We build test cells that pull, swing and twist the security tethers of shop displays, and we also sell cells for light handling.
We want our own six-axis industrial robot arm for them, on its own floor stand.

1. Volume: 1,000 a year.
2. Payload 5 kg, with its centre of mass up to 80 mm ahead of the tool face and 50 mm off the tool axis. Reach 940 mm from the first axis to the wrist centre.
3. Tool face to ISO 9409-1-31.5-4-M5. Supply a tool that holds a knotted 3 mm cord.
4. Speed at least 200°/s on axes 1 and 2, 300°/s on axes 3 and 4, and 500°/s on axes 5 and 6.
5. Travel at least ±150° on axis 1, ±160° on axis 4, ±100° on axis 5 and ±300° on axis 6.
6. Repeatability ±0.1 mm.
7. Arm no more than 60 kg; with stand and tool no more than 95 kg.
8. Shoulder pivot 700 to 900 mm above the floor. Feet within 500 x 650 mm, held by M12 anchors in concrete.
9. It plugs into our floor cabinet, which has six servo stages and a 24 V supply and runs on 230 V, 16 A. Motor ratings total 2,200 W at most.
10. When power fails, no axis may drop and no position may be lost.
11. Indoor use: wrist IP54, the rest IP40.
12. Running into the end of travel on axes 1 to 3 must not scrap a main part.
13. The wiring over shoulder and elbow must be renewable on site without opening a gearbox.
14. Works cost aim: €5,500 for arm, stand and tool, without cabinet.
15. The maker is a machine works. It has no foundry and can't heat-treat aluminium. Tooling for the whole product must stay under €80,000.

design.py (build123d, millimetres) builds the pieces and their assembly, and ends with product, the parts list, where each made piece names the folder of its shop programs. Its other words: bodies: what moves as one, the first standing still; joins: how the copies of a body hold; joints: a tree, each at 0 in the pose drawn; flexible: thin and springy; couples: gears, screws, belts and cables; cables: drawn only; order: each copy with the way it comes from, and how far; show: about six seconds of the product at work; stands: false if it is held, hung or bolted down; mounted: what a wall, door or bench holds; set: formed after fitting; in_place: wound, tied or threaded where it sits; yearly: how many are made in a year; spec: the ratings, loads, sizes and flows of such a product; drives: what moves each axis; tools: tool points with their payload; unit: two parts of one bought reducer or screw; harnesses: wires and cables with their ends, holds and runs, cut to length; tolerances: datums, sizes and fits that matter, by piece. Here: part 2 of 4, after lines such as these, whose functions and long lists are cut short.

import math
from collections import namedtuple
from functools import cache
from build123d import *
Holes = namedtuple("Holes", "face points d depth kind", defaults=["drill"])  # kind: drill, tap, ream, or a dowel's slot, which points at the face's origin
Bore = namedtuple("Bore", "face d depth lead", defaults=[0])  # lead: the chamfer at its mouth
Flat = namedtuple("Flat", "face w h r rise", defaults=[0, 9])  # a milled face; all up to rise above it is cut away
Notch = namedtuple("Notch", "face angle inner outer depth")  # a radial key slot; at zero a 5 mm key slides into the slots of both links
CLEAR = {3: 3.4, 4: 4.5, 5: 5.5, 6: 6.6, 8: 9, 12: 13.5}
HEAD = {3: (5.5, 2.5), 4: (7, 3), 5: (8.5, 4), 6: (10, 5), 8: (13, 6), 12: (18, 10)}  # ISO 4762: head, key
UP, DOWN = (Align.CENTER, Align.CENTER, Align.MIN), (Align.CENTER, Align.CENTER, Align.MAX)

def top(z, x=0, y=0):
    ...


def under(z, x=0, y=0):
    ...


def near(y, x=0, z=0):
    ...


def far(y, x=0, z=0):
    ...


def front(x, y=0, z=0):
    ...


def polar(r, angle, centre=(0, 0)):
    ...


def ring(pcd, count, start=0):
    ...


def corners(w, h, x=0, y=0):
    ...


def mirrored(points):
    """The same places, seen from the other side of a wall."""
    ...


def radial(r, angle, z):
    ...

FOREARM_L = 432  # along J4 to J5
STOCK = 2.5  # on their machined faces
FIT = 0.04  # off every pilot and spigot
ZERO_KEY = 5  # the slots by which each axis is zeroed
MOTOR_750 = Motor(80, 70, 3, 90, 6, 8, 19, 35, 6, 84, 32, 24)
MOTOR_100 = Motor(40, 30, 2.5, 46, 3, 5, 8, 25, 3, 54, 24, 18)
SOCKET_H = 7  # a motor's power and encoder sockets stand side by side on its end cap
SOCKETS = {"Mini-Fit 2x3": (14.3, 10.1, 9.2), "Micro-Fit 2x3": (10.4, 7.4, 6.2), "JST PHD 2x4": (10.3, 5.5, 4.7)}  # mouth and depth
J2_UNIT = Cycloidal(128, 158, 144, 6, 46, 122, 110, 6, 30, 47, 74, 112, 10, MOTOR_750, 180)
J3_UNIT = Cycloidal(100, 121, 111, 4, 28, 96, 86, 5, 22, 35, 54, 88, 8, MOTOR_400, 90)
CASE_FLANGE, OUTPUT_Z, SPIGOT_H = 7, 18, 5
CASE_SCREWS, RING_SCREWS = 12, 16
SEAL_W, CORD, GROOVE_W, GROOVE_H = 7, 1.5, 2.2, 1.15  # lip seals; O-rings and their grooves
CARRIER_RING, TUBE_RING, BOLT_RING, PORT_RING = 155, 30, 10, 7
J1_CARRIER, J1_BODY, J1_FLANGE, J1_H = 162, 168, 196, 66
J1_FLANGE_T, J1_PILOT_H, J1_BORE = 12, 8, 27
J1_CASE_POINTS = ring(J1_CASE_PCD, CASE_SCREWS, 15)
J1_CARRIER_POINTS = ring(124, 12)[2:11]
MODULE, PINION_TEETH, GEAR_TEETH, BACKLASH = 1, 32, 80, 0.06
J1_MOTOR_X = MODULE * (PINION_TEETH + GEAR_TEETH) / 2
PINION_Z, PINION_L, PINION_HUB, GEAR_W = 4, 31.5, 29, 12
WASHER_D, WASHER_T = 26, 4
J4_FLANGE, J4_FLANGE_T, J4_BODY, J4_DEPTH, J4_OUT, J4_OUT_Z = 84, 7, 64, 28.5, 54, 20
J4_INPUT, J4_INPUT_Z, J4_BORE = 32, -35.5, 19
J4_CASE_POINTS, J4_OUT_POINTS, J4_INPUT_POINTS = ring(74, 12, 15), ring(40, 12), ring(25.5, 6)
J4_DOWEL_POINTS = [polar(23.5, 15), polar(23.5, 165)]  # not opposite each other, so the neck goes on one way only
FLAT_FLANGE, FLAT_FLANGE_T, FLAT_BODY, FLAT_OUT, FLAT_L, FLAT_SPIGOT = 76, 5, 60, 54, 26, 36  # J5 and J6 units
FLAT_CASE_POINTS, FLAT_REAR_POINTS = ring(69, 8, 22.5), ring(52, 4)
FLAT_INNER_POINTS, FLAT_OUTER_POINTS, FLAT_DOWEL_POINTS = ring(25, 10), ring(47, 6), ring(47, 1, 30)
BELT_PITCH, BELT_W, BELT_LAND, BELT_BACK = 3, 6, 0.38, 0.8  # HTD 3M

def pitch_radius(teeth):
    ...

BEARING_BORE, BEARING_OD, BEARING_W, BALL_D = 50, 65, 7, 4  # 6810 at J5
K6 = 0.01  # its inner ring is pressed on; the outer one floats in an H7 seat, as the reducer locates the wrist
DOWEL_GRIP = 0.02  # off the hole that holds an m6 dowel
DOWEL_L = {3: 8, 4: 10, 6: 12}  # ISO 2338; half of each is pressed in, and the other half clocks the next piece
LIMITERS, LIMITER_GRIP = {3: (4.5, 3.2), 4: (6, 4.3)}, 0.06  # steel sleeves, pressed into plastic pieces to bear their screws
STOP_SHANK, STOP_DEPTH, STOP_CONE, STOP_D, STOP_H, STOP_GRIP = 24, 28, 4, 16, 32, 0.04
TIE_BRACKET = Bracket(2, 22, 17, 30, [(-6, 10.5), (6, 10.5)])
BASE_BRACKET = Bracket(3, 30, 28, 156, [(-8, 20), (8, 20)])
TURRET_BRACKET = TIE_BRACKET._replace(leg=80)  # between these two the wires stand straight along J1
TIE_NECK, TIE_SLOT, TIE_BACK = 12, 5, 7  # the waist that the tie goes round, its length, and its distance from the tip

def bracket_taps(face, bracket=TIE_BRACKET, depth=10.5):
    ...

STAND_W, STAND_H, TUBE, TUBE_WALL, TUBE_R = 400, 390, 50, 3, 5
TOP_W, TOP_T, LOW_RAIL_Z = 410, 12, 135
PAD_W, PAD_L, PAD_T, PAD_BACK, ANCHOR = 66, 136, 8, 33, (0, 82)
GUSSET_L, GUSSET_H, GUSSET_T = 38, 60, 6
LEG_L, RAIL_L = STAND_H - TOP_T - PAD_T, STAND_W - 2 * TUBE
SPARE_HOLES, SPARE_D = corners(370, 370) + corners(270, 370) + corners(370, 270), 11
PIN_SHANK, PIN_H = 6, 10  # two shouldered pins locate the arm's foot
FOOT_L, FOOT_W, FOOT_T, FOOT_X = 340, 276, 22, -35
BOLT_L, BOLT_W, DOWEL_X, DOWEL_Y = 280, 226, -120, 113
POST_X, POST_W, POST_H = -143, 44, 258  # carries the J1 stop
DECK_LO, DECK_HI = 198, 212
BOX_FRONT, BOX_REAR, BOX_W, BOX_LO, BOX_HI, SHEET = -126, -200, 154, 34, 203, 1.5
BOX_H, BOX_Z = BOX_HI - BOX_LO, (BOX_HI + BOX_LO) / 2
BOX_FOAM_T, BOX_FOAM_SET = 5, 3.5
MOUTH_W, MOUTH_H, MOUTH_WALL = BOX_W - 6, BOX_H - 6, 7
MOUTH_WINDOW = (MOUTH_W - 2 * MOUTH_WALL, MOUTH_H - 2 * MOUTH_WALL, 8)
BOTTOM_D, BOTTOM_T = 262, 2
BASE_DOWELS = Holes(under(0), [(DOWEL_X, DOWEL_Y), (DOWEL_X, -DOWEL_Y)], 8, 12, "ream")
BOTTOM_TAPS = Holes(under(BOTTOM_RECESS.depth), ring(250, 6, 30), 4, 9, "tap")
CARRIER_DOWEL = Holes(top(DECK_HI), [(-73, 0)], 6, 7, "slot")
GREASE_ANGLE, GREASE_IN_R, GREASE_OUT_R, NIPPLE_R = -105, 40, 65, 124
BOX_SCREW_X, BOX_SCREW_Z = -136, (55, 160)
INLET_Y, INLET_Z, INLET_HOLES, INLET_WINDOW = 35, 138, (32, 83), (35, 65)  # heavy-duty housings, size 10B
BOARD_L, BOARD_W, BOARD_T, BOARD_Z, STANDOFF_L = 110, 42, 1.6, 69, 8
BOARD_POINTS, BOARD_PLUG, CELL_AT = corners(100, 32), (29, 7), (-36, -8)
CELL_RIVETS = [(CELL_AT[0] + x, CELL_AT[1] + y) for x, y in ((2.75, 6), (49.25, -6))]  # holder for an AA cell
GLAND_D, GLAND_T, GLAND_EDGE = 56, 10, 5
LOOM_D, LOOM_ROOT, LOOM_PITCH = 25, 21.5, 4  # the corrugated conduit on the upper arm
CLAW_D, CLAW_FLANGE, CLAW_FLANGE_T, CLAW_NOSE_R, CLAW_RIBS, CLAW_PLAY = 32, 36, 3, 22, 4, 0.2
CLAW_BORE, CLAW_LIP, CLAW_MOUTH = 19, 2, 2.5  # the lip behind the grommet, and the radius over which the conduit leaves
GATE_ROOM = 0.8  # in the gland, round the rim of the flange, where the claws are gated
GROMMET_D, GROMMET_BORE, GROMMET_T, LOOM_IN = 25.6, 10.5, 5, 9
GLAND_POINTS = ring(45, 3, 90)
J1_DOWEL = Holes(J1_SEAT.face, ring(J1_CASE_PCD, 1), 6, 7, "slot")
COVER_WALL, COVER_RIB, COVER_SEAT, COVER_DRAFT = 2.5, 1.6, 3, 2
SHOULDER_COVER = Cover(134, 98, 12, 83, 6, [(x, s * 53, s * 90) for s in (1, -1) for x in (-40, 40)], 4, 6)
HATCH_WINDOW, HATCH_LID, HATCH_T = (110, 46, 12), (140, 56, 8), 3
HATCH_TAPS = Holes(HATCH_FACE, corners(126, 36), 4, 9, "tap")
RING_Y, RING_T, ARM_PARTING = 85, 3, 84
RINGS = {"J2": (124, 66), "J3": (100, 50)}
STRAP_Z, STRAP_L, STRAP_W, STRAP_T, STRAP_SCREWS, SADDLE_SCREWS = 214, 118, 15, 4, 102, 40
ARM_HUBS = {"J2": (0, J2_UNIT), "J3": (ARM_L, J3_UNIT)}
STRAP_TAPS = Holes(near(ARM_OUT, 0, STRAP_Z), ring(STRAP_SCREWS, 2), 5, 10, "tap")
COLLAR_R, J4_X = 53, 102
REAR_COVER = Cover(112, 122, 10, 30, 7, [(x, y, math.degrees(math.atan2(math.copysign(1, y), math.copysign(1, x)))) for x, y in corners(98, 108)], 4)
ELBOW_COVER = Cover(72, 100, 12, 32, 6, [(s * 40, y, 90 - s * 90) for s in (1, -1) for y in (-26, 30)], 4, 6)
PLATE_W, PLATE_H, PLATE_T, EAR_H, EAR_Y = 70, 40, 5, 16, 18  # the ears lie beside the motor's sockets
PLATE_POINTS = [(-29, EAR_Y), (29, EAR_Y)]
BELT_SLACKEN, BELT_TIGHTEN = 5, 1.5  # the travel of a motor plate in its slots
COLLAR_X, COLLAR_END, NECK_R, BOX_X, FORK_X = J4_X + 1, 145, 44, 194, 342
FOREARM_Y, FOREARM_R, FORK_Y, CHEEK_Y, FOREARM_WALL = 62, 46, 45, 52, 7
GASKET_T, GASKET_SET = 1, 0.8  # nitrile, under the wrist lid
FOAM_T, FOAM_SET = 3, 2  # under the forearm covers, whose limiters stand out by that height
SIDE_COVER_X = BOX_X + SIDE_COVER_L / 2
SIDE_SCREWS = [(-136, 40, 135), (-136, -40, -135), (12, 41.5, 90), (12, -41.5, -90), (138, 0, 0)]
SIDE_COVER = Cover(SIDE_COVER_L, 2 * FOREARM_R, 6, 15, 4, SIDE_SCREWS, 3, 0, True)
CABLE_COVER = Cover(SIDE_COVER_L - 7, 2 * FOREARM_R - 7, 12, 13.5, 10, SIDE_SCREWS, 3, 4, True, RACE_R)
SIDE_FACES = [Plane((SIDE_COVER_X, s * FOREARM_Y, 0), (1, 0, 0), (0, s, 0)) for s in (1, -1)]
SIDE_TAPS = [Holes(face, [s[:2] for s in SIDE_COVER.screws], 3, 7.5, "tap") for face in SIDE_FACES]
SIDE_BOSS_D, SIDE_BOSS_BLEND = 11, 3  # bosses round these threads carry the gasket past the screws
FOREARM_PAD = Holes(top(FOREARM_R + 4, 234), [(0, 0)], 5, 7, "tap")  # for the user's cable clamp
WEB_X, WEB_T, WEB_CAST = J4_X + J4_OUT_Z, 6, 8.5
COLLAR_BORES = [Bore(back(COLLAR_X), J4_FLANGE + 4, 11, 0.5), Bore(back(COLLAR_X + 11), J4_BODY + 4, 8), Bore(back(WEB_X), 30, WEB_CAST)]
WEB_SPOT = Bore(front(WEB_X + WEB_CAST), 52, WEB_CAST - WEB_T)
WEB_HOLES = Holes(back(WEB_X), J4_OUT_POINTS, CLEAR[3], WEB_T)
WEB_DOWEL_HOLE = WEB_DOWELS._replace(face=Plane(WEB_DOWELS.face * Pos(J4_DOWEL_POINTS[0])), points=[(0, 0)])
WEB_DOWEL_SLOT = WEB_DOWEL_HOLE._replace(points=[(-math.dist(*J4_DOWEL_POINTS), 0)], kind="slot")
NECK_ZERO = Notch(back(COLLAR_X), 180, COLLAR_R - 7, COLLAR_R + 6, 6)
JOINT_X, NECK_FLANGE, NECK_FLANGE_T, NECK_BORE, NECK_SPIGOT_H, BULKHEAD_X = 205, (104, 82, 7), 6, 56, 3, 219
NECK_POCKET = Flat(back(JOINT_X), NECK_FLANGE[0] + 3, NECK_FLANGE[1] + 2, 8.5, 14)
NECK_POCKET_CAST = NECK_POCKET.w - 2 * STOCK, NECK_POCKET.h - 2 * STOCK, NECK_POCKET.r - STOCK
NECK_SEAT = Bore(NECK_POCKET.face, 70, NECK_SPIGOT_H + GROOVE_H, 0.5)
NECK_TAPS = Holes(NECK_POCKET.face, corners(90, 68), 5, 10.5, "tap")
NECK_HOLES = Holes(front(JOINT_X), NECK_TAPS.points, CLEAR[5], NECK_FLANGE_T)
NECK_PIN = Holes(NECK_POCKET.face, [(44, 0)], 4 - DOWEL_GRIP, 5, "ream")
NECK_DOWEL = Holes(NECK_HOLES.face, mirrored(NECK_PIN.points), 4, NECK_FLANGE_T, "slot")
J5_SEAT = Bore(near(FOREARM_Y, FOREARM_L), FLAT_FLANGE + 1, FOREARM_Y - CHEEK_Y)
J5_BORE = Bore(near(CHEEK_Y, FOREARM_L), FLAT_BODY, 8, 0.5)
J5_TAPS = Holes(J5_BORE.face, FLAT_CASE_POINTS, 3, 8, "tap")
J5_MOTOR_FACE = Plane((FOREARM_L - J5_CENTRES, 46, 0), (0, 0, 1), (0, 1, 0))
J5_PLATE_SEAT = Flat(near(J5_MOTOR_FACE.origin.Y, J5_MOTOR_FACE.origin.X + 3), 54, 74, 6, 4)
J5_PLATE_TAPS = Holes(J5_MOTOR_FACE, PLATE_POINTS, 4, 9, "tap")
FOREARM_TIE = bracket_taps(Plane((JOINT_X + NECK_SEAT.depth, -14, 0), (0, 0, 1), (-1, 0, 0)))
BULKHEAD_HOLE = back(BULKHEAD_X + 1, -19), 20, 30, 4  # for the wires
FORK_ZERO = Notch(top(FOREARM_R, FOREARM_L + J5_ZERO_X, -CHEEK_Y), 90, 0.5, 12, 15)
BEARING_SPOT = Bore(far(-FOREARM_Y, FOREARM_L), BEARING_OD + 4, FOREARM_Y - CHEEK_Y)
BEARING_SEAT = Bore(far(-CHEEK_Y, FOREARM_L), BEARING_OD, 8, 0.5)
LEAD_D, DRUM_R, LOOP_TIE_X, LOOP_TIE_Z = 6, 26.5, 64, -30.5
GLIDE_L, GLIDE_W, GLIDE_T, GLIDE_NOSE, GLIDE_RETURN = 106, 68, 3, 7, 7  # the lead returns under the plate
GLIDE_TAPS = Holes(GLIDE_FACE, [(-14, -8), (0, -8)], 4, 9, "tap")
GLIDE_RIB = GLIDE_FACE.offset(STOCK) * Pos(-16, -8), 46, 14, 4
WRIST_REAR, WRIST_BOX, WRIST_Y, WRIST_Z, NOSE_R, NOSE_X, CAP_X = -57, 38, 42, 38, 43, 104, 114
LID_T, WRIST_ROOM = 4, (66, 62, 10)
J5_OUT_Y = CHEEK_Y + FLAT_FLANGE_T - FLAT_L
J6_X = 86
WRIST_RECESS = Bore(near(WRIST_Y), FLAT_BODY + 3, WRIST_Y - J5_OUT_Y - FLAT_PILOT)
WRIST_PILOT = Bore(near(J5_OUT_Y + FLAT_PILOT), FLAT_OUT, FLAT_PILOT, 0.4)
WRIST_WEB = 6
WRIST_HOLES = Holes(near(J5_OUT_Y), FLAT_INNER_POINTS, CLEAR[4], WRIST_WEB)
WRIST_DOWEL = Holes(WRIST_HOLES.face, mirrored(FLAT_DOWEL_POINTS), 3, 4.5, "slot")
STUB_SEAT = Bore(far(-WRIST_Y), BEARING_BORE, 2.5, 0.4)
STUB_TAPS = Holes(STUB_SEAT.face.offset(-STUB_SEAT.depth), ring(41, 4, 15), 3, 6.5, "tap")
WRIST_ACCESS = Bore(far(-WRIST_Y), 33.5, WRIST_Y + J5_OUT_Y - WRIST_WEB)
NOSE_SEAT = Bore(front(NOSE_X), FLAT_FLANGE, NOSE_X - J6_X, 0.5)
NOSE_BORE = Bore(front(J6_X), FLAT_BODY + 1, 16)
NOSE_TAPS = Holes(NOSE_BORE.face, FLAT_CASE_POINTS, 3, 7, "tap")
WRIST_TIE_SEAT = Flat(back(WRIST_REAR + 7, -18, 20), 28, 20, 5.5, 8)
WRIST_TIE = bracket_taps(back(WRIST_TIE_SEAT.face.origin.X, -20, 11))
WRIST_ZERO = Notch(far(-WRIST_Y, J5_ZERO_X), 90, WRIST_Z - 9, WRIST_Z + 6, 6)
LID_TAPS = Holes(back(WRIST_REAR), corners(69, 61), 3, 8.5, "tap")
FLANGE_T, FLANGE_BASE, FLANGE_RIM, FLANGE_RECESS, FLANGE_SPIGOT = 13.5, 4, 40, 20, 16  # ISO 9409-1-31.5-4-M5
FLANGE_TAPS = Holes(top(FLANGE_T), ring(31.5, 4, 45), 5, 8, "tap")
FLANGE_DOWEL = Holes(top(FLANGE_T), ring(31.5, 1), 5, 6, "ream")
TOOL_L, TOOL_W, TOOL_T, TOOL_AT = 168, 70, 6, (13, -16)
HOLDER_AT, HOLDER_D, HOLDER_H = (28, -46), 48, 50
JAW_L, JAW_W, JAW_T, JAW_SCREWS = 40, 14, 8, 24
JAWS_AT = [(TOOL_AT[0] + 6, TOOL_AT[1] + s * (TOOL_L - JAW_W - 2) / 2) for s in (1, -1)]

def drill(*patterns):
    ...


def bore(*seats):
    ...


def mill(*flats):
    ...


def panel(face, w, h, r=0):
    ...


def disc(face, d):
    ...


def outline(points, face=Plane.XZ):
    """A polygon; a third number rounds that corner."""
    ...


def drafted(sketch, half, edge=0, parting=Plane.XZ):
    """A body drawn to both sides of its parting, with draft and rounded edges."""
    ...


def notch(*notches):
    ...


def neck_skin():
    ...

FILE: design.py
@cache
def neck_room():
    with BuildPart() as room:
        revolve(outline([(COLLAR_X - 10, 0), (COLLAR_X - 10, 41), (COLLAR_X + 8, 41), (COLLAR_X + 8, 31), (WEB_X - 3, 31), (WEB_X - 3, 12.5), (WEB_X + WEB_CAST, 12.5),
                         (WEB_X + WEB_CAST, COLLAR_R - 8, 4), (COLLAR_END - 3, COLLAR_R - 8, 4), (COLLAR_END + 7, NECK_R - 8, 8), (BOX_X - 22, NECK_R - 8, 8),
                         (BOX_X - 6, NECK_BORE / 2, 8), (JOINT_X + 12, NECK_BORE / 2), (JOINT_X + 12, 0)], Plane.XY), Axis.X)
    return room.part


def make_forearm_neck():
    with BuildPart() as neck:
        add(neck_skin())
        extrude(disc(NECK_HOLES.face, NECK_SEAT.d - FIT), NECK_SPIGOT_H)
        add(neck_room(), mode=Mode.SUBTRACT)
        bore(*COLLAR_BORES, WEB_SPOT)
        drill(WEB_HOLES, WEB_DOWEL_HOLE, WEB_DOWEL_SLOT, NECK_HOLES, NECK_DOWEL)
        notch(NECK_ZERO)
    return neck.part


@cache
def forearm_skin():
    tip = FOREARM_L + FOREARM_R
    with BuildPart() as skin:
        add(drafted(panel(top(0, (BOX_X + tip + 20) / 2), tip + 20 - BOX_X + 2, 2 * (FOREARM_Y + STOCK + 1), 2), FOREARM_R + 2, parting=Plane.XY))
        with BuildSketch(far(0, FOREARM_L)):
            Circle(FOREARM_R)
            Rectangle(FOREARM_L, 2 * FOREARM_R, align=(Align.MAX, Align.CENTER))
        extrude(amount=80, both=True, mode=Mode.INTERSECT)
        with BuildPart(mode=Mode.SUBTRACT):  # the fork
            extrude(panel(under(FOREARM_R + 1, FORK_X + 100), 202, 2 * FORK_Y + 2.4, 6), FOREARM_R + 1, taper=1.5)
            mirror(about=Plane.XY)
        extrude(panel(FOREARM_PAD.face.offset(-5), 26, 28, 6), 5, taper=10)
    return skin.part


@cache
def forearm_room():
    inner, wall = FOREARM_R - FOREARM_WALL, FORK_X - FOREARM_WALL - 2
    with BuildSketch() as window:
        add(side_window())
        with Locations(*SIDE_TAPS[0].points):
            bosses = Circle(SIDE_BOSS_D / 2, mode=Mode.SUBTRACT)
        fillet(window.vertices().filter_by(lambda vertex: bosses.distance_to(vertex) < 0.1), SIDE_BOSS_BLEND)
    with BuildPart() as room:
        for face in SIDE_FACES:  # belt and cable ways under the covers
            extrude(face.offset(CHEEK_Y + 1.5 - FOREARM_Y) * window.sketch, 20)
        extrude(panel(near(-70, (BULKHEAD_X + wall) / 2), wall - BULKHEAD_X, 2 * inner - 2, 8), 70 + J5_MOTOR_FACE.origin.Y - 9)
        extrude(panel(near(J5_MOTOR_FACE.origin.Y + STOCK, (BULKHEAD_X + wall) / 2), wall - BULKHEAD_X, 2 * inner - 2, 8), 20)
        extrude(panel(J5_MOTOR_FACE.shift_origin(J5_MOTOR_FACE.origin - (3.5, 0, 0)), 45, 60, 4), 15, both=True)
        extrude(panel(*BULKHEAD_HOLE), 40)
        extrude(panel(*GLIDE_RIB), 12, both=True, mode=Mode.SUBTRACT)
        extrude(panel(NECK_POCKET.face.offset(STOCK), *NECK_POCKET_CAST), 20)
    return room.part


def side_window(inset=FOREARM_WALL):
    """The opening under a forearm cover, which ends at the bulkhead."""
    with BuildSketch() as sketch:
        add(cover_outline(SIDE_COVER, inset))
        with Locations((BULKHEAD_X - 1 - SIDE_COVER_X, 0)):
            Rectangle(50, 100, align=(Align.MAX, Align.CENTER), mode=Mode.SUBTRACT)
        fillet(sketch.vertices().group_by(Axis.X)[0], 9)
    return sketch.sketch


def make_forearm():
    with BuildPart() as forearm:
        add(forearm_skin())
        add(forearm_room(), mode=Mode.SUBTRACT)
        mill(*[Flat(face, 300, 100) for face in SIDE_FACES], J5_PLATE_SEAT, NECK_POCKET)
        bore(NECK_SEAT, J5_SEAT, J5_BORE, BEARING_SPOT, BEARING_SEAT)
        drill(NECK_TAPS, NECK_PIN, FOREARM_TIE, J5_TAPS, J5_PLATE_TAPS, GLIDE_TAPS, FOREARM_PAD, *SIDE_TAPS)
        notch(FORK_ZERO)
    return forearm.part


@cache
def wrist_skin():
    with BuildPart() as skin:
        add(drafted(panel(far(0, (WRIST_BOX + WRIST_REAR - 20) / 2), WRIST_BOX - WRIST_REAR + 20, 2 * WRIST_Z + 1, 8), WRIST_Y, 5))
        split(bisect_by=front(WRIST_REAR))
        revolve(outline([(WRIST_BOX - 14, 0), (WRIST_BOX - 14, 30), (WRIST_BOX - 2, NOSE_R, 5), (NOSE_X, NOSE_R), (NOSE_X, 0)]), Axis.X)
    return skin.part


@cache
def wrist_room():
    with BuildPart() as room:
        extrude(panel(front(WRIST_REAR - 12), *WRIST_ROOM), WRIST_BOX - WRIST_REAR + 2)
        revolve(outline([(20, 0), (20, 29), (WRIST_BOX - 4, 29), (WRIST_BOX + 4, NOSE_R - 7, 4), (J6_X - 22, NOSE_R - 7, 4), (J6_X - 14, 28), (J6_X + STOCK, 28),
                         (J6_X + STOCK, FLAT_FLANGE / 2 - STOCK, 3), (NOSE_X + 12, FLAT_FLANGE / 2 - STOCK), (NOSE_X + 12, 0)]), Axis.X)
        extrude(disc(near(J5_OUT_Y - WRIST_WEB - 2), 76), 20, mode=Mode.SUBTRACT)  # boss for the J5 output
        extrude(panel(front(WRIST_TIE.face.origin.X - STOCK, -24, 28), 32, 25, 4), 11, mode=Mode.SUBTRACT)  # lug for the tie bracket
    return room.part


def make_wrist_body():
    with BuildPart() as wrist:
        add(wrist_skin())
        add(wrist_room(), mode=Mode.SUBTRACT)
        bore(WRIST_RECESS, WRIST_PILOT, STUB_SEAT, WRIST_ACCESS, NOSE_SEAT, NOSE_BORE)
        mill(WRIST_TIE_SEAT)
        drill(WRIST_HOLES, WRIST_DOWEL, STUB_TAPS, NOSE_TAPS, LID_TAPS, WRIST_TIE)
        notch(WRIST_ZERO)
    return wrist.part


# ---------------------------------------------------------------- moulded covers


def cover_outline(cover, inset=0):
    with BuildSketch() as sketch:
        if cover.round_end:
            with Locations(((cover.w - cover.h) / 2, 0)):
                Circle(cover.h / 2 - inset)
                Rectangle(cover.w - cover.h / 2 - inset, cover.h - 2 * inset, align=(Align.MAX, Align.CENTER))
            fillet(sketch.vertices().group_by(Axis.X)[0], max(cover.r - inset, 2))
        else:
            RectangleRounded(cover.w - 2 * inset, cover.h - 2 * inset, cover.r - inset)
    return sketch.sketch


def cover_body(cover, wall=0):
    """The outside of a cover, or with a wall the room inside it."""
    notch = HEAD[cover.screw][0] / 2 + 0.6
    with BuildPart() as body:
        extrude(cover_outline(cover, wall), cover.depth - wall, taper=COVER_DRAFT)
        fillet(body.faces().sort_by(Axis.Z)[-1].edges(), cover.edge - wall)
        rise = cover.depth + 1 if wall else cover.depth - COVER_SEAT
        for x, y, way in cover.screws:
            if cover.ear and not wall:
                with BuildSketch():
                    with Locations(Location(polar(-4, way, (x, y)), way)):
                        SlotCenterToCenter(8, 2 * cover.ear)
                extrude(amount=COVER_SEAT, taper=COVER_DRAFT)
            if max(abs(x) - cover.w / 2, abs(y) - cover.h / 2) < 2:  # a notch for the screw's head
                with BuildSketch(under(cover.depth)):
                    with Locations(Location(polar(6, -way, (x, -y)), -way)):
                        SlotCenterToCenter(12, 2 * (notch + wall + cover.depth * math.tan(math.radians(COVER_DRAFT))))
                extrude(amount=rise, taper=COVER_DRAFT, mode=Mode.SUBTRACT)
        if cover.race and wall:
            root, inset = under(cover.depth - wall), cover.h / 2 - cover.race
            with BuildPart(mode=Mode.SUBTRACT):
                extrude(root * cover_outline(cover, inset - COVER_RIB), cover.depth, taper=0.6)
                extrude(cover_outline(cover, inset), cover.depth, taper=0.6, mode=Mode.SUBTRACT)
    return body.part


def shell(cover):
    with BuildPart() as part:
        add(cover_body(cover))
        add(cover_body(cover, COVER_WALL), mode=Mode.SUBTRACT)
        drill(Holes(top(COVER_SEAT), [s[:2] for s in cover.screws], LIMITERS[cover.screw][0] - LIMITER_GRIP, COVER_SEAT))
    return part.part


def make_belt_cover():
    return shell(SIDE_COVER)


def make_cable_cover():
    return shell(CABLE_COVER)


def make_elbow_rear_cover():
    return shell(REAR_COVER)


def make_shoulder_motor_cover():
    return shell(SHOULDER_COVER)


def make_elbow_motor_cover():
    return shell(ELBOW_COVER)


# ---------------------------------------------------------------- turned pieces: (radius, z) outside and inside, z rising

Turned = namedtuple("Turned", "outside inside")
J6_ADAPTER_T = 6
TUBE_FLANGE_T, TUBE_POINTS = 4, corners(43, 12)
TURRET_TIE = bracket_taps(Plane((-11, 0, DECK_HI + J1_H + TUBE_FLANGE_T), (0, 1, 0), (0, 0, 1)))  # under the guide tube's rear screws
GROOVE_D, GROOVE_DEPTH = 2, 1.3  # HTD 3M
GUIDE_D, GUIDE_WALL, GUIDE_L = 16, 1, 182
GUIDE_SOCKET, GUIDE_MOUTH = 11, 3
GUIDE_RELIEF, GUIDE_RELIEF_H = 27, 2  # keeps the bush clear of J4's input shaft
J1_TUBE_BORE, J1_TUBE_L = 22, 84
LINER_WALL, LINER_LIP = 1, 1.1  # both guide tubes are lined with PTFE, which is flared hot over their mouths
CAP_H = CAP_X - J6_X - FLAT_FLANGE_T


def adapter_shape(unit):
    r, spigot, low, high = unit.body / 2 - 0.3, (unit.spigot - FIT) / 2, -unit.adapter, SPIGOT_H - 0.3
    pilot, floor = unit.motor.pilot / 2, low + unit.motor.pilot_h + GROOVE_H
    return Turned([(r - 0.5, low), (r, low + 0.5), (r, 0), (spigot, 0), (spigot, high - 0.5), (spigot - 0.5, high)],
                  [(pilot + 0.5, low), (pilot, low + 0.5), (pilot, floor), (unit.seal / 2 + 0.4, floor), (unit.seal / 2, floor + 0.7), (unit.seal / 2, floor + SEAL_W + 0.3),
                   (unit.hub / 2 + 3, floor + SEAL_W + 0.3), (unit.hub / 2 + 3, high)])


def adapter_holes(t, motor, points, screw):
    return Holes(under(-t), points, CLEAR[screw], t), Holes(under(-t), ring(motor.pcd, 4, 45), motor.screw, t, "tap")


def unit_adapter_holes(unit):
    """Reducer screws, motor screws, the two grease ports (fill and vent, on the side that the cover lays open) and the seats of their O-rings."""
    ports = [polar(unit.rear_pcd / 2 - 1, 180 - unit.ports + side) for side in (-20, 20)]
    return (*adapter_holes(unit.adapter, unit.motor, ring(unit.rear_pcd, 4), unit.screw),
            Holes(under(-unit.adapter), [(x, -y) for x, y in ports], 6, unit.adapter, "tap"), Holes(top(0), ports, PORT_RING + 2 * CORD, GROOVE_H))


J6_ADAPTER = Turned([(29.4, -J6_ADAPTER_T), (29.8, 0.4 - J6_ADAPTER_T), (29.8, 0), ((FLAT_SPIGOT - FIT) / 2, 0), ((FLAT_SPIGOT - FIT) / 2, 1.5), (FLAT_SPIGOT / 2 - 0.3, 1.8)],
                    [(MOTOR_100.pilot / 2 + 0.4, -J6_ADAPTER_T), (MOTOR_100.pilot / 2, 0.4 - J6_ADAPTER_T), (MOTOR_100.pilot / 2, 1.8)])
J6_ADAPTER_HOLES = adapter_holes(J6_ADAPTER_T, MOTOR_100, FLAT_REAR_POINTS, 3)
J1_TUBE = Turned([(12.1, -J1_TUBE_L), (12.5, 2 - J1_TUBE_L), (12.5, -8), ((J1_BORE - FIT) / 2, -7), ((J1_BORE - FIT) / 2, 0), (27, 0), (27, TUBE_FLANGE_T)],
                 [(J1_TUBE_BORE / 2 + 0.6, -J1_TUBE_L), (J1_TUBE_BORE / 2, 0.6 - J1_TUBE_L), (J1_TUBE_BORE / 2, TUBE_FLANGE_T - 0.6), (J1_TUBE_BORE / 2 + 0.6, TUBE_FLANGE_T)])
J1_TUBE_HOLES = Holes(top(TUBE_FLANGE_T), TUBE_POINTS, CLEAR[4], TUBE_FLANGE_T)
GUIDE_BUSH = Turned([(14.6, -5), (15.04, -4), (15.04, 0), (16.5, 0), (16.5, 3), (11, 3), (11, GUIDE_SOCKET + GUIDE_MOUTH)],
                    [(GUIDE_RELIEF / 2, -5), (GUIDE_RELIEF / 2, GUIDE_RELIEF_H - 5), (GUIDE_D / 2 + 0.5, GUIDE_RELIEF_H - 5), (GUIDE_D / 2 + 0.04, GUIDE_RELIEF_H - 4.5),
                     (GUIDE_D / 2 + 0.04, GUIDE_SOCKET), (7, GUIDE_SOCKET), (7, GUIDE_SOCKET + GUIDE_MOUTH - 0.6), (7.6, GUIDE_SOCKET + GUIDE_MOUTH)])
GUIDE_TUBE = Turned([(GUIDE_D / 2, 0), (GUIDE_D / 2, GUIDE_L)],
                    [(GUIDE_D / 2 - 0.4, 0), (GUIDE_D / 2 - GUIDE_WALL, 2), (GUIDE_D / 2 - GUIDE_WALL, GUIDE_L - 2), (GUIDE_D / 2 - 0.4, GUIDE_L)])
STOP_PIN = Turned([(STOP_SHANK / 2 - 0.5, -STOP_DEPTH), ((STOP_SHANK + STOP_GRIP) / 2, 1.5 - STOP_DEPTH), ((STOP_SHANK + STOP_GRIP) / 2, -STOP_CONE), (STOP_D / 2, 0),
                   (STOP_D / 2, STOP_H - 1), (STOP_D / 2 - 1, STOP_H)], [])
STOP_TAP = Holes(top(STOP_H), [(0, 0)], 8, 12, "tap")
STOP_VENT = Holes(top(STOP_H - STOP_TAP.depth), [(0, 0)], 5, STOP_H - STOP_TAP.depth + STOP_DEPTH)  # lets the air out of the blind seat
STUB_SHOULDER, STUB_FLOOR, STUB_H, DRUM_WALL = CHEEK_Y - WRIST_Y + STUB_SEAT.depth, 14.5, 33, 2.8
J5_STUB = Turned([(BEARING_BORE / 2 - 0.5, 0), ((BEARING_BORE - FIT) / 2, 0.5), ((BEARING_BORE - FIT) / 2, STUB_SHOULDER - BEARING_W - 1), ((BEARING_BORE + K6) / 2, STUB_SHOULDER - BEARING_W),
                  ((BEARING_BORE + K6) / 2, STUB_SHOULDER), (DRUM_R, STUB_SHOULDER), (DRUM_R, STUB_H - 0.5), (DRUM_R - 0.5, STUB_H)],
                 [(WRIST_ACCESS.d / 2 + 0.5, 0), (WRIST_ACCESS.d / 2, 0.5), (WRIST_ACCESS.d / 2, STUB_FLOOR - 1), (WRIST_ACCESS.d / 2 + 1, STUB_FLOOR),
                  (DRUM_R - DRUM_WALL, STUB_FLOOR), (DRUM_R - DRUM_WALL, STUB_H - 0.5), (DRUM_R - DRUM_WALL + 0.5, STUB_H)])
J5_STUB_HOLES = Holes(top(STUB_FLOOR), STUB_TAPS.points, CLEAR[3], STUB_FLOOR)
DRUM_TIE_ANGLE = -15
DRUM_EYE = Holes(radial(DRUM_R, DRUM_TIE_ANGLE, STUB_H - 11), [(0, 0)], 4, DRUM_WALL + 1)  # for the tie
DRUM_WINDOW = Bore(top(STUB_H, *polar(34, DRUM_TIE_ANGLE - 65)), 48, 16)  # where the lead turns in toward the bore
CAP_STEP = CAP_H - (CAP_X - NOSE_X) + 0.3

NOSE_CAP = Turned([(FLAT_FLANGE / 2 - 0.5, 0), (FLAT_FLANGE / 2 - 0.1, 0.4), (FLAT_FLANGE / 2 - 0.1, CAP_STEP), (NOSE_R, CAP_STEP), (NOSE_R, CAP_H - 1.5), (NOSE_R - 1.5, CAP_H)],
                  [(FLAT_BODY / 2 + 0.5, 0), (FLAT_BODY / 2 + 0.5, CAP_H - 3), (FLAT_OUT / 2 + 0.5, CAP_H - 3), (FLAT_OUT / 2 + 0.5, CAP_H)])
NOSE_CAP_HOLES = Holes(top(CAP_H), FLAT_CASE_POINTS, 6, 3.5), Holes(top(CAP_H - 3.5), FLAT_CASE_POINTS, CLEAR[3], CAP_H - 3.5)
CAP_ZERO = Notch(top(CAP_H), 90, FLAT_OUT / 2 - 5, FLAT_OUT / 2 + 11, 2)
TOOL_FLANGE = Turned([(FLANGE_SPIGOT / 2 - 0.4, -2), ((FLANGE_SPIGOT - FIT) / 2, -1.6), ((FLANGE_SPIGOT - FIT) / 2, 0), (FLAT_OUT / 2, 0), (FLAT_OUT / 2, FLANGE_BASE),
                      ((FLANGE_RIM - FIT / 2) / 2, FLANGE_BASE), ((FLANGE_RIM - FIT / 2) / 2, FLANGE_T - 0.5), (FLANGE_RIM / 2 - 0.5, FLANGE_T)], [])
FLANGE_BORE = Bore(top(FLANGE_T), FLANGE_RECESS, 6, 0.4)
FLANGE_HOLES = Holes(top(FLANGE_BASE), FLAT_OUTER_POINTS, CLEAR[3], FLANGE_BASE)
FLANGE_PIN = Holes(FLANGE_HOLES.face, FLAT_DOWEL_POINTS, 3, FLANGE_BASE, "slot")
FLANGE_ZERO = Notch(FLANGE_HOLES.face, 90, FLANGE_RIM / 2 + 0.5, FLAT_OUT / 2 + 6, 3)
TOOL_SPIGOT = Turned([(FLANGE_RECESS / 2 - 0.5, -4), ((FLANGE_RECESS - FIT / 2) / 2, -3.5), ((FLANGE_RECESS - FIT / 2) / 2, 0), (8.02, 0), (8.02, TOOL_T - 1), (7.5, TOOL_T - 0.5)], [])
GLAND = Turned([(GLAND_D / 2, 0), (GLAND_D / 2, GLAND_T, GLAND_EDGE)],
               [(CLAW_FLANGE / 2 + GATE_ROOM, 0), (CLAW_FLANGE / 2 + GATE_ROOM, CLAW_FLANGE_T), (CLAW_D / 2 + 0.4, CLAW_FLANGE_T), (CLAW_D / 2, CLAW_FLANGE_T + 0.4), (CLAW_D / 2, GLAND_T)])
GLAND_HOLES = Holes(top(GLAND_T), GLAND_POINTS, 7.5, 5), Holes(top(GLAND_T - 5), GLAND_POINTS, CLEAR[4], GLAND_T - 5)
GLAND_SLOTS = [Notch(under(0), angle, CLAW_D / 2 - ZERO_KEY, CLAW_NOSE_R + 0.5, CLAW_FLANGE_T + CLAW_PLAY) for angle in (0, 180)]
CORD_HOLDER = Turned([(HOLDER_D / 2, 0), (HOLDER_D / 2, 18), (15, 30), (4, HOLDER_H)], [])
HOLDER_TAPS = Holes(under(0), ring(26, 2), 4, 12, "tap")
HOLDER_EYE = Holes(top(HOLDER_H), [(0, 0)], 3.2, 14)
HOLDER_CHAMBER = Holes(under(0), [(0, 0)], 9, HOLDER_H - HOLDER_EYE.depth + 1)  # for the knot of the cord
PINION_R = MODULE * (PINION_TEETH / 2 + 1)


def turned(shape, *holes):
    inside = shape.inside or [(0, shape.outside[0][1]), (0, shape.outside[-1][1])]
    with BuildPart() as part:
        revolve(outline(shape.outside + inside[::-1]))
        drill(*holes)
    return part.part


def make_shoulder_adapter():
    return turned(adapter_shape(J2_UNIT), *unit_adapter_holes(J2_UNIT))


def make_elbow_adapter():
    return turned(adapter_shape(J3_UNIT), *unit_adapter_holes(J3_UNIT))


def make_wrist_adapter():
    return turned(J6_ADAPTER, *J6_ADAPTER_HOLES)


def make_base_guide_tube():
    return turned(J1_TUBE, J1_TUBE_HOLES)


def make_guide_bush():
    return turned(GUIDE_BUSH)


@cache
def make_stop_pin():
    return turned(STOP_PIN, STOP_TAP, STOP_VENT)


def make_tool_spigot():
    return turned(TOOL_SPIGOT)


def make_wrist_stub():
    with BuildPart() as stub:
        add(turned(J5_STUB, J5_STUB_HOLES, DRUM_EYE))
        bore(DRUM_WINDOW)
    return stub.part


def make_nose_cap():
    with BuildPart() as cap:
        add(turned(NOSE_CAP, *NOSE_CAP_HOLES))
        notch(CAP_ZERO)
    return cap.part


@cache
def make_loom_gland():
    with BuildPart() as gland:
        add(turned(GLAND, *GLAND_HOLES))
        notch(*GLAND_SLOTS)
    return gland.part


@cache
def make_loom_grommet():
    with BuildPart() as grommet:
        extrude(disc(top(0), GROMMET_D) - disc(top(0), GROMMET_BORE), GROMMET_T)
        extrude(panel(top(0, 0, GROMMET_D / 2), 1, GROMMET_D), GROMMET_T, mode=Mode.SUBTRACT)  # slit
    return grommet.part


@cache
def make_loom_claw():
    r, crest, root, floor = (CLAW_D - CLAW_PLAY) / 2, (LOOM_D + CLAW_PLAY) / 2, (LOOM_ROOT + CLAW_PLAY) / 2, -LOOM_IN - GROMMET_T
    grooves = [(k + 0.5) * LOOM_PITCH - LOOM_IN for k in range(CLAW_RIBS)]
    ribs = [p for z in grooves for p in ((crest, z - 0.7), (root, z - 0.5), (root, z + 0.5), (crest, z + 0.7))]
    outside = [(r, floor - CLAW_LIP + 0.3), (r, 0), (CLAW_FLANGE / 2, 0), (CLAW_FLANGE / 2, CLAW_FLANGE_T), (r, CLAW_FLANGE_T), (r, GLAND_T - 0.1)]
    inside = [(CLAW_BORE / 2, floor - CLAW_LIP), (CLAW_BORE / 2, floor - 0.2), (crest, floor), *ribs, (crest, GLAND_T, CLAW_MOUTH)]
    with BuildPart() as claw:
        revolve(outline(outside + inside[::-1]), revolution_arc=180)
        with BuildSketch(top(0, 0, CLAW_FLANGE / 2)):
            SlotOverall(2 * CLAW_NOSE_R - CLAW_FLANGE, ZERO_KEY - CLAW_PLAY, 90)
        extrude(amount=CLAW_FLANGE_T)
    return claw.part


def liner(d, length):
    inner, outer, lip = d / 2 - LINER_WALL, d / 2, d / 2 + LINER_LIP
    with BuildPart() as part:
        revolve(outline([(inner, -LINER_WALL, 2 * LINER_WALL), (lip, -LINER_WALL), (lip, 0), (outer, 0, LINER_WALL),
                         (outer, length, LINER_WALL), (lip, length), (lip, length + LINER_WALL), (inner, length + LINER_WALL, 2 * LINER_WALL)]))
    return part.part


def make_base_liner():
    return liner(J1_TUBE_BORE, J1_TUBE_L + TUBE_FLANGE_T)


def make_forearm_liner():
    return liner(GUIDE_D - 2 * GUIDE_WALL, GUIDE_L + GUIDE_MOUTH)


def make_cord_holder():
    return turned(CORD_HOLDER, HOLDER_TAPS, HOLDER_EYE, HOLDER_CHAMBER)


def make_tool_flange():
    with BuildPart() as flange:
        add(turned(TOOL_FLANGE, FLANGE_HOLES, FLANGE_PIN, FLANGE_TAPS, FLANGE_DOWEL))
        bore(FLANGE_BORE)
        notch(FLANGE_ZERO)
    return flange.part


def belt_grooves(z, teeth):
    with BuildSketch(top(z)) as sketch:
        with PolarLocations(pitch_radius(teeth) - BELT_LAND - GROOVE_DEPTH + GROOVE_D, teeth, -90):
            SlotOverall(2 * GROOVE_D, GROOVE_D)
    return sketch.sketch


def make_forearm_guide_tube():
    return turned(GUIDE_TUBE)


def spur(z, teeth, start=0):
    """Involute teeth of 20 degrees."""
    pitch, alpha = MODULE * teeth / 2, math.radians(20)
    base, root, tip = pitch * math.cos(alpha), pitch - 1.25 * MODULE, pitch + MODULE

    def half(r):
        roll = math.acos(min(base / r, 1))
        return math.degrees((math.pi * MODULE / 2 - BACKLASH) / (2 * pitch) + math.tan(alpha) - alpha - math.tan(roll) + roll)

    with BuildSketch(top(z)) as sketch:
        with BuildLine():
            for k in range(teeth):
                a = start + 360 * k / teeth
                for s in (-1, 1):
                    ThreePointArc(*[polar(r, a + s * half(r)) for r in (root, pitch, tip)])
                Line(polar(tip, a - half(tip)), polar(tip, a + half(tip)))
                Line(polar(root, a + half(root)), polar(root, a + 360 / teeth - half(root)))
        make_face()
    return sketch.sketch


def keyway_depth(motor):  # DIN 6885
    return motor.shaft / 2 + 0.4 * motor.key + 0.3


def keyed_bore(z, motor):
    with BuildSketch(top(z)) as sketch:
        Circle(motor.shaft / 2)
        Rectangle(keyway_depth(motor), motor.key, align=(Align.MIN, Align.CENTER))
    return sketch.sketch


def make_pinion():
    with BuildPart() as pinion:
        Cylinder(PINION_HUB / 2, PINION_L - GEAR_W, align=UP)
        extrude(spur(PINION_L - GEAR_W, PINION_TEETH), GEAR_W)
        bore(Bore(under(0), MOTOR_750.shaft, 1, 0.5))
        extrude(keyed_bore(0, MOTOR_750), PINION_L, mode=Mode.SUBTRACT)
    return pinion.part


# ---------------------------------------------------------------- flat and bent pieces

PLATE_PILOT = Bore(under(0), MOTOR_100.pilot, PLATE_T, 0.4)
PLATE_TAPS = Holes(under(0), ring(MOTOR_100.pcd, 4, 45), 3, PLATE_T, "tap")
SADDLE_TAPS = Holes(top(STRAP_T), ring(SADDLE_SCREWS, 2), 4, STRAP_T, "tap")
TOP_TAPS = Holes(top(TOP_T), corners(BOLT_L, BOLT_W), 12, TOP_T, "tap")
TOP_DOWELS = Holes(top(TOP_T), [(FOOT_X - x, y) for x, y in BASE_DOWELS.points], PIN_SHANK - DOWEL_GRIP, TOP_T, "ream")
TOP_HATCH = Holes(top(TOP_T), [(FOOT_X, 0)], BOTTOM_D + 4, TOP_T)  # the J1 motor is changed from below
TOOL_SCREWS = Holes(top(TOOL_T), FLANGE_TAPS.points, CLEAR[5], TOOL_T)
TOOL_DOWEL = Holes(top(TOOL_T), FLANGE_DOWEL.points, 5 - DOWEL_GRIP, TOOL_T, "ream")
TOOL_BORE = Bore(top(TOOL_T), 16, TOOL_T)
TOOL_HOLDER_HOLES = Holes(top(TOOL_T, *HOLDER_AT), HOLDER_TAPS.points, CLEAR[4], TOOL_T)
TOOL_JAW_TAPS = Holes(top(TOOL_T), [(x + s * JAW_SCREWS / 2, y) for x, y in JAWS_AT for s in (1, -1)], 4, TOOL_T, "tap")
JAW_HOLES = Holes(top(JAW_T), ring(JAW_SCREWS, 2), CLEAR[4], JAW_T)
BOX_DEPTH, BOX_FLOOR = BOX_FRONT - BOX_REAR, 48
BOX_NOTCH, BEND_R, CLINCH_D = (POST_W + 6, 42), 1.5, 5.4
EARTH_AT = (0, 172 - BOX_Z)


def plate(sketch, t, *holes):
    with BuildPart() as part:
        extrude(sketch, t)
        drill(*holes)
    return part.part


def through(points, d, t):
    return Holes(top(t), points, d, t)


def clamp_ring(joint):
    (outer, inner), unit = RINGS[joint], ARM_HUBS[joint][1]
    return plate(disc(top(0), outer), RING_T, through([(0, 0)], inner, RING_T), through(ring(unit.out_pcd, RING_SCREWS), CLEAR[unit.out_screw], RING_T))


def make_shoulder_ring():
    return clamp_ring("J2")


def make_elbow_ring():
    return clamp_ring("J3")


def make_pinion_washer():
    return plate(disc(top(0), WASHER_D), WASHER_T, through([(0, 0)], CLEAR[6], WASHER_T))


def make_bottom_plate():
    return plate(disc(top(0), BOTTOM_D), BOTTOM_T, through(BOTTOM_TAPS.points, CLEAR[4], BOTTOM_T))


def make_loom_strap():
    return plate(panel(top(0), STRAP_L, STRAP_W, 3), STRAP_T, through(STRAP_TAPS.points, CLEAR[5], STRAP_T), SADDLE_TAPS)


def make_wrist_lid():
    return plate(panel(top(0), 2 * WRIST_Y, 2 * WRIST_Z, 5), LID_T, through(LID_TAPS.points, CLEAR[3], LID_T))


def make_turret_lid():
    return plate(panel(top(0), *HATCH_LID), HATCH_T, through(HATCH_TAPS.points, CLEAR[4], HATCH_T))


def make_glide_plate():
    with BuildSketch() as sketch:
        with Locations((GLIDE_NOSE - GLIDE_L / 2, 0)):
            RectangleRounded(GLIDE_L, GLIDE_W, 4)
        with Locations(*[(0, y) for y in (-GLIDE_W / 2, LOOP_TIE_Z + LEAD_D, GLIDE_RETURN - LEAD_D, GLIDE_RETURN + LEAD_D)]):  # for the ties
            SlotOverall(TIE_SLOT + 1, 3, mode=Mode.SUBTRACT)
    return plate(sketch.sketch, GLIDE_T, through(GLIDE_TAPS.points, LIMITERS[4][0] - LIMITER_GRIP, GLIDE_T))


def make_lid_gasket():
    with BuildPart() as gasket:
        add(plate(panel(top(0), 2 * WRIST_Y - 1, 2 * WRIST_Z - 1, 5), GASKET_T, through(LID_TAPS.points, CLEAR[3], GASKET_T)))
        extrude(panel(top(0), *WRIST_ROOM), GASKET_T, mode=Mode.SUBTRACT)
    return gasket.part


@cache
def make_cover_gasket():
    gap = LIMITERS[3][0]
    with BuildPart() as gasket:
        with BuildSketch():
            with Locations(*SIDE_TAPS[0].points):
                Circle(gap / 2 + 3.5)
            add(cover_outline(SIDE_COVER) - cover_outline(SIDE_COVER, FOREARM_WALL))
            add(cover_outline(SIDE_COVER, 0.5), mode=Mode.INTERSECT)
            for x, y, way in SIDE_SCREWS:  # notches that close round the cover's limiters
                with Locations(Location(polar(5, way, (x, y)), way)):
                    SlotCenterToCenter(10, gap, mode=Mode.SUBTRACT)
        extrude(amount=FOAM_T)
    return gasket.part


def make_box_gasket():
    with BuildPart() as gasket:
        extrude(panel(top(0), MOUTH_W, MOUTH_H, 3), BOX_FOAM_T)
        extrude(panel(top(0), *MOUTH_WINDOW), BOX_FOAM_T, mode=Mode.SUBTRACT)
    return gasket.part


def tie_cuts(bracket):
    """From the leg's tip: a waist for wires that run along the leg, and a slot for wires that cross it."""
    with BuildSketch() as sketch:
        with Locations(*[(s * (TIE_NECK + bracket.w) / 2, -TIE_BACK) for s in (1, -1)]):
            SlotOverall(bracket.w, TIE_SLOT)
        with Locations((0, -2 * TIE_BACK)):
            SlotOverall(TIE_SLOT + 2, 3)
    return sketch.sketch


def angle_bracket(bracket):
    t = bracket.t
    with BuildPart() as part:
        extrude(outline([(bracket.foot, 0), (0, 0, 2 * t), (0, bracket.leg), (t, bracket.leg), (t, t, t), (bracket.foot, t)], Plane.YZ), bracket.w / 2, both=True)
        fillet(part.edges().filter_by(Axis.Z).group_by(Axis.Y)[-1] + part.edges().filter_by(Axis.Y).group_by(Axis.Z)[-1], 3)
        extrude(near(0, 0, bracket.leg) * tie_cuts(bracket), t, mode=Mode.SUBTRACT)
        drill(through(bracket.screws, CLEAR[4], t))
    return part.part


@cache
def make_tie_bracket():
    return angle_bracket(TIE_BRACKET)


def make_base_bracket():
    return angle_bracket(BASE_BRACKET)


def make_turret_bracket():
    return angle_bracket(TURRET_BRACKET)


def motor_plate_outline():
    with BuildSketch() as sketch:
        RectangleRounded(PLATE_H, PLATE_H, 4)
        with Locations((0, (BELT_TIGHTEN - BELT_SLACKEN) / 2)):
            with Locations((0, EAR_Y)):
                RectangleRounded(PLATE_W, EAR_H, 4)
            with Locations(*PLATE_POINTS):
                SlotCenterToCenter(BELT_SLACKEN + BELT_TIGHTEN, CLEAR[4], 90, mode=Mode.SUBTRACT)
    return sketch.sketch


@cache
def make_motor_plate():
    with BuildPart() as part:
        extrude(motor_plate_outline(), PLATE_T)
        bore(PLATE_PILOT)
        drill(PLATE_TAPS)
    return part.part


def tool_outline():
    return panel(top(0, *TOOL_AT), TOOL_W + 10, TOOL_L, 14)


def make_tool_plate():
    return plate(tool_outline(), TOOL_T, TOOL_SCREWS, TOOL_DOWEL, TOOL_HOLDER_HOLES, TOOL_JAW_TAPS, through([(0, 0)], TOOL_BORE.d, TOOL_T))


@cache
def make_tool_clamp():
    return plate(panel(top(0), JAW_L, JAW_W), JAW_T, JAW_HOLES)


def box_openings():
    with BuildSketch() as sketch:
        with Locations((INLET_Y, INLET_Z - BOX_Z), (-INLET_Y, INLET_Z - BOX_Z)):
            RectangleRounded(*INLET_WINDOW, 1)
            with GridLocations(*INLET_HOLES, 2, 2):
                Circle(CLINCH_D / 2)
        with Locations((0, BOARD_Z - BOX_Z)), Locations(*BOARD_POINTS):
            Circle(4.2 / 2)
        with Locations(EARTH_AT):
            Circle(4 / 2)
    return sketch.sketch


def make_connector_box():
    corner = BEND_R + SHEET
    with BuildPart() as box:
        extrude(panel(top(0), BOX_W - 2 * corner, BOX_H - 2 * corner), SHEET)
        for angle, half, length, height in ((0, BOX_W / 2, BOX_H, BOX_DEPTH), (180, BOX_W / 2, BOX_H, BOX_DEPTH), (90, BOX_H / 2, BOX_W, BOX_DEPTH), (270, BOX_H / 2, BOX_W, BOX_FLOOR)):
            flange = [(half - 10, 0), (half, 0, corner), (half, height), (half - SHEET, height), (half - SHEET, SHEET, BEND_R), (half - 10, SHEET)]
            extrude(outline(flange, Plane.XZ.rotated((0, 0, angle))), length / 2 - corner, both=True)
        extrude(box_openings(), SHEET, mode=Mode.SUBTRACT)
        extrude(panel(near(BOX_H / 2, 0, BOX_DEPTH), BOX_NOTCH[0], 2 * BOX_NOTCH[1]), -SHEET, mode=Mode.SUBTRACT)
        drill(Holes(front(BOX_W / 2), [(z - BOX_Z, BOX_SCREW_X - BOX_REAR) for z in BOX_SCREW_Z], 5, BOX_W))
    return box.part


def make_battery_board():
    return plate(panel(top(0), BOARD_L, BOARD_W), BOARD_T, through(BOARD_POINTS, 3.2, BOARD_T), through(CELL_RIVETS, 2.65, BOARD_T))


# ---------------------------------------------------------------- stand


def square_tube(length):
    with BuildPart() as tube:
        with BuildSketch():
            RectangleRounded(TUBE, TUBE, TUBE_R)
            RectangleRounded(TUBE - 2 * TUBE_WALL, TUBE - 2 * TUBE_WALL, TUBE_R - TUBE_WALL, mode=Mode.SUBTRACT)
        extrude(amount=length)
    return tube.part


@cache
def make_stand_leg():
    return square_tube(LEG_L)


@cache
def make_stand_rail():
    return square_tube(RAIL_L)


def stand_outline():
    return panel(top(0), TOP_W, TOP_W, 3)


def make_stand_top():
    return plate(stand_outline(), TOP_T, through(SPARE_HOLES, SPARE_D, TOP_T), TOP_TAPS, TOP_DOWELS, TOP_HATCH)


@cache
def make_stand_foot():
    return plate(panel(top(0, 0, PAD_L / 2 - PAD_BACK), PAD_W, PAD_L, 3), PAD_T, through([ANCHOR], CLEAR[12], PAD_T))


@cache
def make_stand_gusset():
    return plate(outline([(0, 0), (GUSSET_L, 0), (GUSSET_L, 6), (6, GUSSET_H), (0, GUSSET_H)], Plane.XY), GUSSET_T)


# ---------------------------------------------------------------- servo motors: flange on z = 0, shaft up


def motor_section(motor, z):
    with BuildSketch(top(z)) as sketch:
        Rectangle(motor.side, motor.side)
        with PolarLocations(motor.pcd / 2 + 10, 4, 45):  # flutes for the screws
            SlotCenterToCenter(20, HEAD[motor.screw][0] + 1.5, mode=Mode.SUBTRACT)
    return sketch.sketch


def motor_sockets(motor, rear=False):
    """The power and the encoder socket: the kind of plug, and the mouth."""
    length, pitch = motor.stator + motor.brake + motor.encoder, 20 if motor is MOTOR_750 else 14
    plugs = {"Mini-Fit 2x3" if motor is MOTOR_750 else "Micro-Fit 2x3": pitch / 2, "JST PHD 2x4": -pitch / 2}
    return {plug: under(-length - SOCKET_H, x) if rear else near(motor.side / 2 + SOCKET_H, x, motor.encoder / 2 - length) for plug, x in plugs.items()}


@cache
def make_stator(motor):
    with BuildPart() as stator:
        extrude(panel(top(0), motor.side, motor.side, motor.side / 10), -motor.flange)
        extrude(motor_section(motor, -motor.flange), motor.flange - motor.stator)
        Cylinder((motor.pilot - FIT) / 2, motor.pilot_h, align=UP)
        drill(Holes(top(0), ring(motor.pcd, 4, 45), CLEAR[motor.screw], motor.flange))
        extrude(disc(top(-motor.stator), 0.55 * motor.side), motor.stator - 2 * motor.flange, mode=Mode.SUBTRACT)
        Hole(motor.shaft / 2 + 1.55)
    return stator.part


@cache
def make_rotor(motor):
    with BuildPart() as rotor:
        Cylinder(motor.shaft / 2 - 0.005, motor.shaft_l, align=UP)
        chamfer(rotor.faces().sort_by(Axis.Z)[-1].edges(), 0.5)
        extrude(disc(top(motor.pilot_h + 1), motor.shaft + 3), -motor.stator - motor.brake - motor.pilot_h - 7)
        extrude(disc(top(2 - motor.stator), 0.55 * motor.side - 1.2), motor.stator - 2 * motor.flange - 4)  # magnets
        extrude(panel(top(motor.shaft_l - 2, motor.shaft / 2), 0.8 * motor.key, motor.key - 0.02), -0.7 * motor.shaft_l)  # key
        if motor is MOTOR_750:
            drill(SHAFT_END_TAP)
    return rotor.part


@cache
def make_brake(motor):
    with BuildPart() as brake:
        extrude(motor_section(motor, -motor.stator), -motor.brake)
        extrude(disc(top(-motor.stator), motor.shaft + 3.1), -motor.brake, mode=Mode.SUBTRACT)
    return brake.part


@cache
def make_encoder(motor, rear=False):
    z = -motor.stator - motor.brake
    with BuildPart() as cap:
        extrude(motor_section(motor, z), -motor.encoder)
        extrude(disc(top(z), motor.shaft + 5), -8, mode=Mode.SUBTRACT)
        for plug, mouth in motor_sockets(motor, rear).items():
            w, h, depth = SOCKETS[plug]
            extrude(panel(mouth, w + 2, h + 2.6), -SOCKET_H - 5)
            extrude(panel(mouth, w, h), -depth, mode=Mode.SUBTRACT)
    return cap.part


# ---------------------------------------------------------------- reducers, with their own output bearings

SHAFT_END_TAP = Holes(top(MOTOR_750.shaft_l), [(0, 0)], 6, 16, "tap")
CARRIER_TAPS = Holes(under(0), J1_CARRIER_POINTS, 8, 17, "tap")
TUBE_TAPS = Holes(top(J1_H), TUBE_POINTS, 4, 7, "tap")
J4_OUT_TAPS = Holes(top(J4_OUT_Z), J4_OUT_POINTS, 3, 4.5, "tap")
J4_INPUT_TAPS = Holes(under(J4_INPUT_Z), J4_INPUT_POINTS, 3, 5, "tap")
FLAT_OUT_TAPS = Holes(top(FLAT_L), FLAT_INNER_POINTS, 4, 6.5, "tap"), Holes(top(FLAT_L), FLAT_OUTER_POINTS, 3, 7, "tap")
FLAT_REAR_TAPS = Holes(under(0), FLAT_REAR_POINTS, 3, 5.5, "tap")


def output_taps(unit):
    return Holes(top(OUTPUT_Z), ring(unit.out_pcd, RING_SCREWS), unit.out_screw, OUTPUT_Z - CASE_FLANGE - 0.3, "tap")


def rear_taps(unit):
    return Holes(under(-unit.back), ring(unit.rear_pcd, 4), unit.screw, 2 * unit.screw + 1, "tap")


def dowel_seats(z, points, d):
    return Holes(top(z), points, d - DOWEL_GRIP, DOWEL_L[d] / 2)


def ring_groove(z, size):
    with BuildSketch(top(z)) as sketch:
        Circle((size + CORD + GROOVE_W) / 2)
        Circle((size + CORD - GROOVE_W) / 2, mode=Mode.SUBTRACT)
    return sketch.sketch


def make_hollow_carrier():
    with BuildPart() as carrier:
        revolve(outline([(43, 0), (J1_CARRIER / 2 - 0.5, 0), ((J1_CARRIER - FIT) / 2, 0.5), ((J1_CARRIER - FIT) / 2, 34), (70, 34), (70, 54), (21.6, 54), (21.6, 24), (43, 24)]))
        extrude(disc(top(0, J1_MOTOR_X), 39), 32, mode=Mode.SUBTRACT)  # room for the pinion
        extrude(disc(top(0, J1_MOTOR_X), 14), 33, mode=Mode.SUBTRACT)  # and for the head of its screw
        extrude(ring_groove(0, CARRIER_RING), GROOVE_H, mode=Mode.SUBTRACT)
        drill(CARRIER_TAPS, dowel_seats(6, CARRIER_DOWEL.points, 6))
        drill(Holes(top(54), ring(66, 3, 60), 12, 30))  # grease ways
    return carrier.part


def make_hollow_case():
    r, seat = (J1_BODY - FIT) / 2, J1_H - J1_PILOT_H
    with BuildPart() as case:
        revolve(outline([(70.1, 34.3), (r, 34.3), (r, seat - J1_FLANGE_T), (J1_FLANGE / 2, seat - J1_FLANGE_T), (J1_FLANGE / 2, seat), (r, seat), (r, J1_H - 1), (r - 1, J1_H),
                         (J1_BORE / 2, J1_H), (J1_BORE / 2, 56.3), (70.1, 56.3)]))
        extrude(ring_groove(J1_H, TUBE_RING), -GROOVE_H, mode=Mode.SUBTRACT)
        drill(Holes(top(seat), J1_CASE_POINTS, CLEAR[6], J1_FLANGE_T), TUBE_TAPS, dowel_seats(seat, J1_DOWEL.points, 6))
        drill(Holes(top(J1_H), [(0, -GREASE_OUT_R)], 4, 10))  # grease outlet
    return case.part


def make_centre_gear():
    low = DECK_LO - DECK_HI + PINION_Z + PINION_L - GEAR_W
    with BuildPart() as gear:
        extrude(spur(low + 0.5, GEAR_TEETH, 180 / GEAR_TEETH), GEAR_W - 1)
        extrude(disc(top(low + 1), 43), 45)  # the eccentric shaft
        Hole(J1_BORE / 2 + 1)
    return gear.part


def make_cycloidal_case(unit):
    r, z, room = (unit.body - FIT) / 2, -unit.back, unit.rear_pcd / 2 - unit.screw
    with BuildPart() as case:
        revolve(outline([(unit.spigot / 2, z), (r - 1, z), (r, z + 1), (r, 0), (unit.flange / 2, 0), (unit.flange / 2, CASE_FLANGE), (room, CASE_FLANGE),
                         (room, -10), (room + 5, -10), (room + 5, -14), (room, -14), (room, z + SPIGOT_H + 1), (unit.spigot / 2, z + SPIGOT_H + 1)]))
        extrude(ring_groove(z, unit.spigot + 4), GROOVE_H, mode=Mode.SUBTRACT)
        drill(Holes(top(CASE_FLANGE), ring(unit.pcd, CASE_SCREWS, 15), CLEAR[unit.screw], CASE_FLANGE), rear_taps(unit), dowel_seats(DOWEL_L[unit.screw] / 2, ring(unit.pcd, 1), unit.screw))
        drill(Holes(under(z), unit_adapter_holes(unit)[2].points, 4, unit.back - 12))  # grease ways
    return case.part


def make_cycloidal_output(unit):
    r, z, room, face = (unit.out - FIT) / 2, SPIGOT_H + 1.3 - unit.back, unit.rear_pcd / 2 - unit.screw, CASE_FLANGE + 0.3
    with BuildPart() as output:
        revolve(outline([(unit.hub / 2 + 0.1, z), (room - 0.1, z), (room - 0.1, face), (r, face), (r, OUTPUT_Z - 0.5), (r - 0.5, OUTPUT_Z), (0, OUTPUT_Z), (0, 6), (unit.hub / 2 + 0.1, 6)]))
        drill(output_taps(unit), Holes(top(OUTPUT_Z), mirrored(ring(unit.out_pcd, 1, 180 / RING_SCREWS)), unit.screw, DOWEL_L[unit.screw] / 2 + 1, "slot"))
    return output.part


def make_cycloidal_input(unit):
    z = unit.motor.pilot_h + 1.5 - unit.back - unit.adapter
    with BuildPart() as shaft:
        extrude(disc(top(z), unit.hub), 5.7 - z)
        chamfer(shaft.edges().filter_by(GeomType.CIRCLE), 0.8)
        extrude(keyed_bore(z, unit.motor), unit.motor.shaft_l - 3, mode=Mode.SUBTRACT)
    return shaft.part


def make_hollow_wave_housing():
    r = (J4_BODY - FIT) / 2
    return turned(Turned([(r - 0.8, -J4_DEPTH), (r, 0.8 - J4_DEPTH), (r, 0), (J4_FLANGE / 2, 0), (J4_FLANGE / 2, J4_FLANGE_T), (r, J4_FLANGE_T), (r, J4_OUT_Z - 1.8), (r - 0.8, J4_OUT_Z - 1)],
                         [(12.1, -J4_DEPTH), (12.1, 2), (J4_OUT / 2 + 0.1, 2), (J4_OUT / 2 + 0.1, J4_OUT_Z - 1)]), through(J4_CASE_POINTS, 3.5, J4_FLANGE_T))


def make_hollow_wave_output():
    r = (J4_OUT - FIT) / 2
    return turned(Turned([(r, 2.3), (r, J4_OUT_Z - 0.5), (r - 0.5, J4_OUT_Z)], [(12.4, 2.3), (12.4, J4_OUT_Z)]), J4_OUT_TAPS, dowel_seats(J4_OUT_Z, J4_DOWEL_POINTS, 3))
